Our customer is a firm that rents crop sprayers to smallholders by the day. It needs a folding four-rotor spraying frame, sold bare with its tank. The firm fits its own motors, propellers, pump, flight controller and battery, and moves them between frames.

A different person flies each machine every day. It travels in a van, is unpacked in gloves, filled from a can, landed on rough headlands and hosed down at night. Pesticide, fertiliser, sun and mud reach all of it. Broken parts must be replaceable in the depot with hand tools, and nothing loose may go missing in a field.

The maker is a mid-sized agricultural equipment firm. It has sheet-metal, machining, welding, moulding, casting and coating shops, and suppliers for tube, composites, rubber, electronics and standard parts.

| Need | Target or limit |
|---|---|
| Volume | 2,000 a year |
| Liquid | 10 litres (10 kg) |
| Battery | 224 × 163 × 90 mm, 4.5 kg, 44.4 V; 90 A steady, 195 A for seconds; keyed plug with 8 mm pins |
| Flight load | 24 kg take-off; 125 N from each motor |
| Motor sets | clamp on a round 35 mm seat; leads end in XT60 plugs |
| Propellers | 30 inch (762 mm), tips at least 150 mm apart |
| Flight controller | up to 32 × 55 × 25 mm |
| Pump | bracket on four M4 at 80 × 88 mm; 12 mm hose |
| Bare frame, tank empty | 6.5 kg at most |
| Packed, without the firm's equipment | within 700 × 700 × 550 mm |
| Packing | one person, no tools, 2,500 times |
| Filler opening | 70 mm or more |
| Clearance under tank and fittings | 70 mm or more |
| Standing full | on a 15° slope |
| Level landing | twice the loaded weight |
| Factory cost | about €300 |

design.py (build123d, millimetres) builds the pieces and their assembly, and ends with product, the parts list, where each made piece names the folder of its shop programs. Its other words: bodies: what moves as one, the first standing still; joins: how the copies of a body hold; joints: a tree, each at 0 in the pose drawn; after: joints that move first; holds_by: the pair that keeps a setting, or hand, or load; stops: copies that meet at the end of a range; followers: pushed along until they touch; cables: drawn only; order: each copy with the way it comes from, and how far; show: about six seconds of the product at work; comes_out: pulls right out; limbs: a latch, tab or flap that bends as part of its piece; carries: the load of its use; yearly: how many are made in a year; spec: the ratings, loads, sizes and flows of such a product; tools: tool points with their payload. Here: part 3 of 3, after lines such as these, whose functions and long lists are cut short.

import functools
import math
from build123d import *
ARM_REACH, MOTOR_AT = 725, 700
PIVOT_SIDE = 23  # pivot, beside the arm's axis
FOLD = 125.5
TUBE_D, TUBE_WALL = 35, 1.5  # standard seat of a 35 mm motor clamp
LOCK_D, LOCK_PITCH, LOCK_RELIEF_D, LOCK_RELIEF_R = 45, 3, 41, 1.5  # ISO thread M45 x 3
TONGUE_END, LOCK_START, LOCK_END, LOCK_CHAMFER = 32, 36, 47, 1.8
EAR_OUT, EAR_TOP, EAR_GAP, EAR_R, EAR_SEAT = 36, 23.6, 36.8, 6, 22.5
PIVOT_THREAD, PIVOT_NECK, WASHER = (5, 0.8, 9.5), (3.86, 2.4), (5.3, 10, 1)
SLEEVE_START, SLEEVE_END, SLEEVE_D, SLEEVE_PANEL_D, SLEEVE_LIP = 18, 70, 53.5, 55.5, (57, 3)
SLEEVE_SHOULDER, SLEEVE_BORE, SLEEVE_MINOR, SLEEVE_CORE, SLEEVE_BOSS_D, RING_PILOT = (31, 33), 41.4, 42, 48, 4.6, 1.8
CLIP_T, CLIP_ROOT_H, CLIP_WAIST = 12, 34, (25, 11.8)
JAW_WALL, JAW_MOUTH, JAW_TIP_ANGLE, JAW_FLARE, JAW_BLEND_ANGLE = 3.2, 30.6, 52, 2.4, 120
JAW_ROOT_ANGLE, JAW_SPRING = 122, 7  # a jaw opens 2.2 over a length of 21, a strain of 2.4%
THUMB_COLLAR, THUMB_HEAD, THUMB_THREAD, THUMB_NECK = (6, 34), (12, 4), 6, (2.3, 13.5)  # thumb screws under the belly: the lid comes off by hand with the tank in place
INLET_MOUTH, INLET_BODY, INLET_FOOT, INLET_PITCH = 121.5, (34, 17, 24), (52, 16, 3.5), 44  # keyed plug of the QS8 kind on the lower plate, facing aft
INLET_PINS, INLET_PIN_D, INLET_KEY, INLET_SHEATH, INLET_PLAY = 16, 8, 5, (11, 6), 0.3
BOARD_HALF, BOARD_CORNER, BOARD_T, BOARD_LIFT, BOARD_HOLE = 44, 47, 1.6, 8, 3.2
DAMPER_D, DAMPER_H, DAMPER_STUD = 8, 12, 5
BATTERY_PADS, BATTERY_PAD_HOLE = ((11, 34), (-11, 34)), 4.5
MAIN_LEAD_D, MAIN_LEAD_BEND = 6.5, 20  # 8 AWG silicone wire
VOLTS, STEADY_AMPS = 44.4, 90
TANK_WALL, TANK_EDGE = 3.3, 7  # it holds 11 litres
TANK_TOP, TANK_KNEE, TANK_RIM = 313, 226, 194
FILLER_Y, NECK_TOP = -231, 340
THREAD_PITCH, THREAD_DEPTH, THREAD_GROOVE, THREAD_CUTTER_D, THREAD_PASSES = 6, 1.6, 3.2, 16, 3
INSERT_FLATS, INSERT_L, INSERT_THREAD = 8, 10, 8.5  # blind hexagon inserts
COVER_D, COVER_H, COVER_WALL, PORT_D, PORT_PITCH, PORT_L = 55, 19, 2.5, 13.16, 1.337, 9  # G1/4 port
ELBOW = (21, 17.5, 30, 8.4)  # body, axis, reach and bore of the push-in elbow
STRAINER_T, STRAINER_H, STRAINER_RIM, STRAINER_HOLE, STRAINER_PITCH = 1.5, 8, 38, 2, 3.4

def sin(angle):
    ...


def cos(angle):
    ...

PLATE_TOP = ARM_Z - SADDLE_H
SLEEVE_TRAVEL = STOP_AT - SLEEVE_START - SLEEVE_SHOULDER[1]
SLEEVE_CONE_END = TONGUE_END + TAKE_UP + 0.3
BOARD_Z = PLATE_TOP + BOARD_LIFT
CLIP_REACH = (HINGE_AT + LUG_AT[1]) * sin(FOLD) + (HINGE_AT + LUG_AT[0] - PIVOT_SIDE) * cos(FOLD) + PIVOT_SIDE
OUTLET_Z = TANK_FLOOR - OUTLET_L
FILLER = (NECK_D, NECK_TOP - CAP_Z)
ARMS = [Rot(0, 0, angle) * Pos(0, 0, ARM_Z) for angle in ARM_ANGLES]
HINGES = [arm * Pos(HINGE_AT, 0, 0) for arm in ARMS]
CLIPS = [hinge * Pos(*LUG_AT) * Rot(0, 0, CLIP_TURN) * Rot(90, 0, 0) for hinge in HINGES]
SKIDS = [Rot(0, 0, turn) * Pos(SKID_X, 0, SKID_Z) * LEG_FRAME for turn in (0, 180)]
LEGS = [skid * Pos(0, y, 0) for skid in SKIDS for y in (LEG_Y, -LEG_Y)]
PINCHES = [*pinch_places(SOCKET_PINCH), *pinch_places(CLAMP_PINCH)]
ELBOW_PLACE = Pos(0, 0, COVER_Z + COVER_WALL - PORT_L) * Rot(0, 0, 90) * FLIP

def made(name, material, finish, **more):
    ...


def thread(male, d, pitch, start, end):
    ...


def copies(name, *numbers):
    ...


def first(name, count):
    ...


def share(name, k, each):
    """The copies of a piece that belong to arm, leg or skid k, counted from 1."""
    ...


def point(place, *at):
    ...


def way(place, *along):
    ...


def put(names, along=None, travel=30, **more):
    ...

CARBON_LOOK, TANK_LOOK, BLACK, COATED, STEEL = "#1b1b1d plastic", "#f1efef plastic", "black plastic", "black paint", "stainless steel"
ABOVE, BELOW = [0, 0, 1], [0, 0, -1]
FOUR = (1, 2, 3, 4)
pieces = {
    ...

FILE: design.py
    **made("Lock sleeve", "PA6-GF30", BLACK, threads=[thread(False, LOCK_D, LOCK_PITCH, (0, 0, SLEEVE_CONE_END - SLEEVE_START), (0, 0, SLEEVE_SHOULDER[0]))]),
    **made("Sleeve ring", "PA6-GF30", BLACK), **made("Clip", "PA6", BLACK), **made("Tee", "PA6-GF30", BLACK), **made("Strap anchor", "PA6-GF30", BLACK),
    **made("Leg socket", "aluminium A380", COATED), **made("Tank clamp", "aluminium A380", COATED),
    **made("Skid", "aluminium 6061-T6", COATED), **made("Pad", "foam", "black rubber"),
    **made("Tank", "HDPE", TANK_LOOK),
    **made("Filler cap", "PP", "#1f86e0 plastic"),
    **made("Outlet cover", "PP", "white plastic", threads=[thread(False, PORT_D, PORT_PITCH, (0, 0, COVER_WALL - PORT_L), (0, 0, COVER_WALL))]),
    **made("Strainer", "PP", "white plastic"), **made("Vent plug", "silicone", "#cfe0f2 plastic"),
    **made("Filler gasket", "rubber EPDM", "black rubber"), **made("Outlet gasket", "rubber EPDM", "black rubber"),
    **made("Power board", "FR4", "black plastic"),
    # Screws that run in a metal thread take medium threadlocker, unless they have a locknut. Root and saddle screws get 0.9 N m (1.5 kN).
    # Pinch, tee and skid screws run in plain nuts, so all of their torque clamps: 0.35 N m (580 N) in the sockets and tank clamps, 0.2 N m (330 N) in the tees.
    **{name: {"bought": standard, "finish": STEEL, "material": "stainless steel 304"} for name, standard in {
        "Saddle screw": "ISO7380 M3x8", "Root screw": "ISO7380 M3x30", "Flange screw": "ISO7380 M3x10", "Long flange screw": "ISO7380 M3x12",
        "Standoff screw": "ISO7380 M3x6", "Deck screw": "ISO7380 M3x6", "Leg screw": "ISO7380 M3x6", "Inlet screw": "ISO7380 M3x8",
        "Socket screw": "ISO7380 M4x6", "Tank screw": "ISO7380 M4x12", "Anchor screw": "ISO7380 M4x12", "Clip screw": "ISO7380 M4x40",
        "Pinch screw": "ISO4762 M3x12", "Skid screw": "ISO4762 M3x12", "Tee screw": "ISO4762 M3x30", "Tube set screw": "ISO4026 M3x4", "Ring screw": "TAPPING 2.2x6.5",
        "Post screw": "TAPPING 2.9x9.5", "Root dowel": "ISO2338 5x50", "Inlet nut": "CLINCH M3",
        "Flange nut": "ISO4032 M3", "Pinch nut": "ISO4032 M3", "Skid nut": "ISO4032 M3", "Tee nut": "ISO4032 M3", "Clip nut": "ISO10511 M4", "Pivot nut": "ISO7040 M5", "Pivot washer": "ISO7089 M5"}.items()},
    "Shell insert": {"bought": "INSERT M3x6"},
    "Tank insert": {"bought": "blind hexagon insert M4 for rotational moulding, 8 across flats x 10, brass", "material": "brass", "finish": "brass", "grams": 3.8,
                    "threads": [thread(False, 4, 0.7, (0, 0, 0), (0, 0, -INSERT_THREAD))]},
    "Tank washer": {"bought": "heavy washer DIN 7349 M4, 12 x 1.6, stainless", "material": "stainless steel 304", "finish": STEEL, "grams": 1.2},
    "Shell screw": {"bought": "captive knurled thumb screw M3 x 6 on a neck 2.3 x 13.5, with a long collar 6 x 34, head 12 x 4, stainless", "material": "stainless steel 303", "finish": STEEL, "grams": 11.9,
                    "threads": [thread(True, 3, 0.5, (0, 0, -THUMB_NECK[1]), (0, 0, -THUMB_NECK[1] - THUMB_THREAD))]},
    "Stop ring": {"bought": "flat-wire snap ring SW 40, shaft circlip 40 x 1.5, groove 39 x 1.6, stainless", "material": "stainless spring steel 301", "finish": STEEL, "grams": 3.4, "flexible": True},
    "Pivot screw": {"bought": "shoulder screw 6 x 45, M5, ISO 7379, 12.9, zinc flake", "material": "alloy steel 12.9", "finish": "zinc steel", "grams": 13.7,
                    "threads": [thread(True, *PIVOT_THREAD[:2], (0, 0, -2 * EAR_SEAT - PIVOT_NECK[1]), (0, 0, -2 * EAR_SEAT - PIVOT_THREAD[2]))]},
    "Pivot bush": {"bought": "flanged composite bush 6 x 8 x 8, flange 12", "material": "mild steel strip with sintered bronze and PTFE lining", "finish": "tin-plated steel", "grams": 1.79},
    "Grommet": {"bought": "nylon snap bushing for an 11.1 mm hole, 7.9 bore, panels to 3.2 mm", "material": "PA6", "finish": BLACK, "grams": 0.6},
    "Standoff": {"bought": "hexagon standoff M3 x 8, female-female, 5.5 across flats, brass", "material": "brass", "finish": "brass", "grams": 1.41,
                 "threads": [thread(False, 3, 0.5, (0, 0, z), (0, 0, BOARD_LIFT / 2)) for z in (0, BOARD_LIFT)]},
    "Damper": {"bought": "silicone buffer mount 8 x 12 M3, stud and tapped hole", "material": "silicone on steel ends", "finish": "#3a7bd0 plastic", "grams": 1.6,
               "threads": [thread(True, 3, 0.5, (0, 0, 0), (0, 0, -DAMPER_STUD)), thread(False, 3, 0.5, (0, 0, DAMPER_H), (0, 0, DAMPER_H - DAMPER_STUD))]},
    "Board socket": {"bought": "XT60PW-F board socket, 2 poles, 30 A, 60 A peak", "material": "PA6", "finish": "yellow plastic", "grams": 4},
    "Battery inlet": {"bought": "keyed anti-spark plug with mounting foot and sheaths, 8 mm pins, 2 poles, 110 A, 200 A peak", "material": "PA6", "finish": BLACK, "grams": 24},
    "Outlet elbow": {"bought": "push-in elbow G1/4, 12 mm tube, 10 bar", "material": "pbt", "finish": BLACK, "grams": 26,
                     "threads": [thread(True, PORT_D, PORT_PITCH, (0, 0, 0), (0, 0, -7))]},
    "Battery strap": {"bought": "hook-and-loop battery strap 38 x 750 with buckle", "material": "fabric", "finish": "black fabric", "grams": 27},
}


def arm_steps(k):
    out = way(HINGES[k - 1], 1, 0, 0)
    bushes, set_screws, screws = share("Pivot bush", k, 2), share("Tube set screw", k, 2), share("Socket screw", k, 4)
    return [
        {"group": f"outer arm {k}", "steps": [
            put(f"Outer hinge half-{k}"), put(bushes[0], ABOVE), put(bushes[1], BELOW), put(f"Outer tube-{k}", out, 45),
            put(set_screws[0], ABOVE), put(set_screws[1], BELOW)]},
        {"group": f"arm {k}", "steps": [
            put(f"Inner tube-{k}"), put(f"Root ring-{k}", out, 110), put(f"Inner hinge half-{k}", out, 50), put(screws[:2], ABOVE), put(screws[2:], BELOW),
            put(f"@outer arm {k}", out, 50), put(f"Pivot screw-{k}", ABOVE, 60), *[put(washer_copy, BELOW) for washer_copy in share("Pivot washer", k, 2)], put(f"Pivot nut-{k}", BELOW),
            put(f"Lock sleeve-{k}", out, 460), put(f"Stop ring-{k}", out, 410), put(f"Sleeve ring-{k}", out, 410), put(share("Ring screw", k, 3), out, 15),
            put(f"Clip-{k}", way(CLIPS[k - 1], 1, 0, 0), 20), put(f"Clip screw-{k}", ABOVE, 50), put(f"Clip nut-{k}", BELOW)]},
    ]

def side_steps(k):
    """Two legs and their skid. The screws through their feet turn the legs so that their upper holes meet the limit screws."""
    skid, legs, tees, pads = SKIDS[k - 1], share("Leg", k, 2), share("Tee", k, 4), share("Pad", k, 3)
    ahead, behind, outside, inside = way(skid, 0, 1, 0), way(skid, 0, -1, 0), way(skid, 1, 0, 0), way(skid, -1, 0, 0)
    return {"group": f"side {k}", "steps": [
        put(f"Skid-{k}"), put(pads[1], ahead, 280), put(tees[1::2], inside), put(legs, outside), put(tees[::2], outside),
        put(share("Skid nut", k, 4) + share("Tee nut", k, 2), inside), put(share("Skid screw", k, 4) + share("Tee screw", k, 2), outside, 40),
        put(pads[2], ahead, 100), put(pads[0], behind, 100)]}


def clamp_pinches(legs):
    """The numbers of the pinch screws in these legs' tank clamps; the sockets' have the legs' own."""
    return [n for k in legs for n in (3 + 2 * k, 4 + 2 * k)]


def pinch_steps(rear, numbers):
    """The front legs' nuts come into the gap between the legs from the side."""
    nuts = [put(copies("Pinch nut", *numbers), [0, 1, 0], 15)] if rear else [
        put(f"Pinch nut-{n}", path=[[0, 15, 0], [math.copysign(120, PINCHES[n - 1].position.X), 0, 0]]) for n in numbers]
    return [*nuts, put(copies("Pinch screw", *numbers), [0, -1, 0], 20)]


def jaw(k, side):
    """A clip's jaw springs open about its root as the tube passes."""
    root = (CLIP_REACH + (TUBE_D + JAW_WALL) / 2 * cos(JAW_ROOT_ANGLE), side * (TUBE_D + JAW_WALL) / 2 * sin(JAW_ROOT_ANGLE), 0)
    corners = [[root[0], min(side * 2, side * TUBE_D), -CLIP_T], [CLIP_REACH + TUBE_D, max(side * 2, side * TUBE_D), CLIP_T]]
    return {"name": f"jaw {k} {'upper' if side > 0 else 'lower'}", "of": f"Clip-{k}", "box": corners,
            "at": point(CLIPS[k - 1], *root), "axis": way(CLIPS[k - 1], 0, 0, side), "range": [0, JAW_SPRING]}


def battery_lead(side):
    """One core from the inlet's sheath, up and over in a quarter bend to its pad."""
    (pad_x, pad_y), end, forward = BATTERY_PADS[0], BOARD_Z + BOARD_T, [0, -1, 0]
    return {"d": MAIN_LEAD_D, "finish": "red rubber" if side > 0 else "black rubber", "through": [
        ["frame", [side * INLET_PINS / 2, INLET_MOUTH - INLET_BODY[2] - INLET_SHEATH[1], PLATE_TOP + INLET_FOOT[2] + INLET_BODY[1] / 2], forward],
        ["frame", [side * pad_x, pad_y + MAIN_LEAD_BEND, end + MAIN_LEAD_BEND], forward],
        ["frame", [side * pad_x, pad_y, end], BELOW]]}


UNLOCKED, UNCAPPED = 360 * SLEEVE_TRAVEL / LOCK_PITCH, 360 * FILLER[1] / THREAD_PITCH
REAR, FRONT = (1, 4), (2, 3)  # legs
DOWN_LEG = [way(leg_place, 0, 0, -1) for leg_place in LEGS]

product = {
    "name": "Folding 10-litre crop-spraying quadcopter frame",
    "yearly": 2000,
    "pieces": pieces,
    "bodies": {
        "frame": ["Lower plate-1"],
        **{f"arm {k}": [f"Outer hinge half-{k}", f"Outer tube-{k}", f"Stop ring-{k}", *share("Pivot bush", k, 2), *share("Tube set screw", k, 2)] for k in FOUR},
        **{f"sleeve {k}": [f"Lock sleeve-{k}", f"Sleeve ring-{k}", *share("Ring screw", k, 3)] for k in FOUR},
        "cap": ["Filler cap-1", "Filler gasket-1", "Vent plug-1"],
    },
    "joins": [
        # The tubes are bonded into the hinge halves as well as pinned by their screws
        *[[f"{a}-{k}", f"{b}-{k}", how] for k in FOUR for a, b, how in (
            ("Inner tube", "Inner hinge half", "glue"), ("Outer tube", "Outer hinge half", "glue"), ("Root ring", "Inner tube", "press"),
            ("Leg", "Leg socket", "clamp"), ("Leg", "Tank clamp", "clamp"), ("Stop ring", "Outer hinge half", "snap"))],
        *[[f"Leg-{k}", tee_copy, "clamp"] for k in FOUR for tee_copy in share("Tee", k, 2)],  # the halves also close round the skid, and their pegs pin it
        *[[dowel_copy, f"Root saddle-{k}", "press"] for k in FOUR for dowel_copy in share("Root dowel", k, 2)],  # m6 in an undersize H7 seat
        *[[nut_copy, "Lower plate-1", "press"] for nut_copy in first("Inlet nut", 2)],
        *[[bush_copy, f"Outer hinge half-{k}", "press"] for k in FOUR for bush_copy in share("Pivot bush", k, 2)],
        *[[screw_copy, f"Outer hinge half-{k}", "glue"] for k in FOUR for screw_copy in share("Tube set screw", k, 2)],  # threadlocker
        ["Grommet-1", "Lower plate-1", "snap"],
        *[[f"Board socket-{k}", "Power board-1", "solder"] for k in FOUR],
        *[[pad_copy, f"Skid-{k}", "press"] for k in (1, 2) for pad_copy in share("Pad", k, 3)],
        *[[insert_copy, "Tank-1", "press"] for insert_copy in first("Tank insert", 12)],
        *[[insert_copy, "Upper shell-1", "press"] for insert_copy in first("Shell insert", 4)],  # knurled and set hot
        *[[insert_copy, "Lower shell-1", "press"] for insert_copy in copies("Shell insert", 5, 6, 7, 8)],
        *[["Battery strap-1", anchor_copy, "tie"] for anchor_copy in first("Strap anchor", 2)],  # looped round, and closed by its buckle and hooks
        ["Filler gasket-1", "Filler cap-1", "press"], ["Vent plug-1", "Filler cap-1", "press"], ["Outlet gasket-1", "Outlet cover-1", "press"],
    ],
    "joints": [
        # The sleeve holds an arm straight, and the neighbour's clip holds it folded, against about 15 N at the motor: 1.6 times the weight of an arm with its drive.
        *[{"name": f"fold {k}", "type": "hinge", "on": "frame", "moves": f"arm {k}", "at": point(HINGES[k - 1], 0, PIVOT_SIDE, 0), "axis": ABOVE, "range": [0, FOLD],
           "after": {f"lock {k}": UNLOCKED, f"lock {k % 4 + 1}": UNLOCKED, f"fold {k % 4 + 1}": 30}, "holds_by": [f"Lock sleeve-{k}", f"Inner hinge half-{k}"]} for k in FOUR],
        *[{"name": f"lock {k}", "type": "screw", "on": f"arm {k}", "moves": f"sleeve {k}", "at": point(HINGES[k - 1], LOCK_END, 0, 0), "axis": way(HINGES[k - 1], 1, 0, 0),
           "pitch": LOCK_PITCH, "range": [0, UNLOCKED]} for k in FOUR],
        {"name": "filler", "type": "screw", "on": "frame", "moves": "cap", "at": [0, FILLER_Y, NECK_TOP], "axis": ABOVE, "pitch": THREAD_PITCH, "range": [0, UNCAPPED], "comes_out": True},
    ],
    "stops": [
        *[{"joint": f"fold {k}", "at": 0, "between": [f"Outer hinge half-{k}", f"Inner hinge half-{k}"]} for k in FOUR],
        *[{"joint": f"fold {k}", "at": FOLD, "between": [f"Outer tube-{k}", f"Clip-{k % 4 + 1}"]} for k in FOUR],
        *[{"joint": f"lock {k}", "at": 0, "between": [f"Lock sleeve-{k}", f"Inner hinge half-{k}"]} for k in FOUR],
        *[{"joint": f"lock {k}", "at": UNLOCKED, "between": [f"Lock sleeve-{k}", f"Stop ring-{k}"]} for k in FOUR],
    ],
    "limbs": [jaw(k, side) for k in FOUR for side in (1, -1)],
    "followers": [{"joint": jaw(k, side)["name"], "between": [jaw(k, side)["name"], f"Outer tube-{(k + 2) % 4 + 1}"], "toward": -1} for k in FOUR for side in (1, -1)],
    # Supply: one rail, 44.4 V from the buyer's 12-cell 16 Ah pack of 224 x 163 x 90. It goes in from behind and lies lengthwise in the tank's recess,
    # whose end walls, 227 apart and 32 high, stop it fore and aft; the strap holds it down. Its lead plugs into the keyed inlet in the canopy's rear wall.
    # It gives 67 A in hover, 90 A steadily at most, and 195 A for seconds at full thrust. As on any multirotor the motors' rail has no fuse;
    # the pack carries its own protection, and the inlet's plug is the isolator. Two 8 AWG leads run from the inlet to the power board.
    # Board, leads and inlet are soldered and varnished on the bench as one spare part, which comes out through the upper plate's opening with the arms in place.
    # Four XT60 sockets on the board feed the motors: 17 A each in hover, 49 A at full thrust. Two XT30 sockets are fused: 5 A for the pump and 2 A for the controller's power module.
    # The frame is sold bare, with empty arms: motors, their drivers, the pump and the flight controller are the buyer's, so it has no drives.
    # Each motor set brings its own braided lead with power and throttle cores. It passes the arm's open bore, 29 at the least, with 40 mm of slack for the fold,
    # is tied to the upper plate at the arm's root, and plugs into its XT60 socket and the controller.
    "cables": [battery_lead(side) for side in (1, -1)],
    "order": [
        put("Lower plate-1"), put("Grommet-1", ABOVE), put(first("Inlet nut", 2), BELOW),
        *[step for k in FOUR for step in ({"group": f"saddle {k}", "steps": [put(f"Root saddle-{k}"), put(share("Root dowel", k, 2), ABOVE, 40)]}, put(f"@saddle {k}", ABOVE))],
        # The saddles' screws are tightened with the upper plate laid over the dowels as a gauge.
        put(first("Saddle screw", 12), BELOW), put(first("Standoff", 4), ABOVE), put(first("Standoff screw", 4), BELOW),
        {"group": "belly", "steps": [put("Lower shell-1"), put(copies("Shell insert", 5, 6, 7, 8), ABOVE)]},
        put("@belly", BELOW, 60), put(first("Post screw", 4), ABOVE),
        # The rear legs' pinch screws are started before the front lugs are there. Once the legs are in, a long 2.5 mm driver reaches them through those lugs' empty holes.
        put(copies("Leg socket", *REAR), BELOW, 40), *pinch_steps(True, REAR), put(copies("Leg socket", *FRONT), BELOW, 40),
        put(first("Flange screw", 12) + first("Long flange screw", 4), BELOW, 40), put(first("Flange nut", 12), ABOVE),
        {"group": "board", "steps": [put("Power board-1"), put(first("Board socket", 4), ABOVE)]},
        put("@board", ABOVE), put("Battery inlet-1", ABOVE), put(first("Inlet screw", 2), ABOVE),
        put(first("Damper", 4), ABOVE), put("Controller deck-1", ABOVE), put(first("Deck screw", 4), ABOVE),
        *[step for k in FOUR for step in (*arm_steps(k), put(f"@arm {k}", ABOVE, 50))],
        put(first("Root cap", 4), ABOVE), put("Upper plate-1", ABOVE), put(first("Root screw", 16), ABOVE, 40),
        {"group": "lid", "steps": [put("Upper shell-1"), put(first("Shell insert", 4), BELOW)]},
        # The thumb screws are turned up through the lower shell's inserts, in which their necks then run free.
        put("@lid", ABOVE, 50), put(first("Shell screw", 4), BELOW, 70),
        {"group": "cover", "steps": [put("Outlet cover-1"), put("Outlet gasket-1", ABOVE), put("Outlet elbow-1", BELOW)]},
        {"group": "cap", "steps": [put("Filler cap-1"), put("Filler gasket-1", BELOW), put("Vent plug-1", ABOVE)]},
        side_steps(1), side_steps(2),
        # The tank's clamps stand on a jig's four pegs, at the legs' spacing, while their screws are tightened.
        {"group": "tank", "steps": [
            put("Tank-1"), put(first("Tank insert", 8), ABOVE), put(copies("Tank insert", 9, 10, 11, 12), BELOW),
            put(copies("Tank clamp", *REAR), ABOVE, 100), *pinch_steps(True, clamp_pinches(REAR)), put(copies("Tank clamp", *FRONT), ABOVE, 100),
            put(first("Tank washer", 4), ABOVE, 100), put(first("Tank screw", 4), ABOVE, 100), put(first("Strap anchor", 2), ABOVE), put(first("Anchor screw", 4), ABOVE),
            put("Battery strap-1", in_place="threaded"), put("Strainer-1", BELOW),
            put("@cover", BELOW, lead=THREAD_PITCH, at=[0, 0, OUTLET_Z]), put("@cap", ABOVE, lead=THREAD_PITCH, at=[0, FILLER_Y, NECK_TOP]),
            put("@side 1", DOWN_LEG[0], 230)]},
        put("@tank", DOWN_LEG[0], 80), put("@side 2", DOWN_LEG[2], 230),
        *[put(f"Leg screw-{k}", way(LEGS[k - 1], -1, 0, 0), 15) for k in FOUR],
        *pinch_steps(False, [*FRONT, *clamp_pinches(FRONT)]),
    ],
    "show": [
        {"move": {f"lock {k}": UNLOCKED for k in FOUR}, "seconds": 1},
        {"move": {f"fold {k}": FOLD for k in FOUR}, "seconds": 1.8},
        {"move": {f"fold {k}": 0 for k in FOUR}, "seconds": 1.8},
        {"move": {**{f"lock {k}": 0 for k in FOUR}, "filler": UNCAPPED}, "seconds": 1},
        {"move": {"filler": 0}, "seconds": 0.6},
    ],
    "tools": [{"on": "Tank-1", "at": [0, 0, TANK_KNEE], "payload_kg": 10}],
    "carries": [{"on": ["Tank-1"], "newtons": 145}],  # 10 litres and a 4.5 kg battery
    "spec": {
        "size": [1050, 1050, 492], "volts": VOLTS,
        "grams": 5800,
        "loads": [*[{"on": f"Outer tube-{k}", "newtons": 125, "way": ABOVE, "at": point(ARMS[k - 1], MOTOR_AT, 0, 0)} for k in FOUR],  # full thrust, twice the weight
                  {"on": "Tank-1", "newtons": 290, "way": BELOW}],  # liquid and battery at that thrust
        "flows": [{"of": "water", "bar": 0, "in": [0, FILLER_Y, NECK_TOP - 2 * TANK_WALL], "out": point(ELBOW_PLACE, ELBOW[2] - 2, 0, ELBOW[1]), "bore": STRAINER_HOLE}],
    },
}
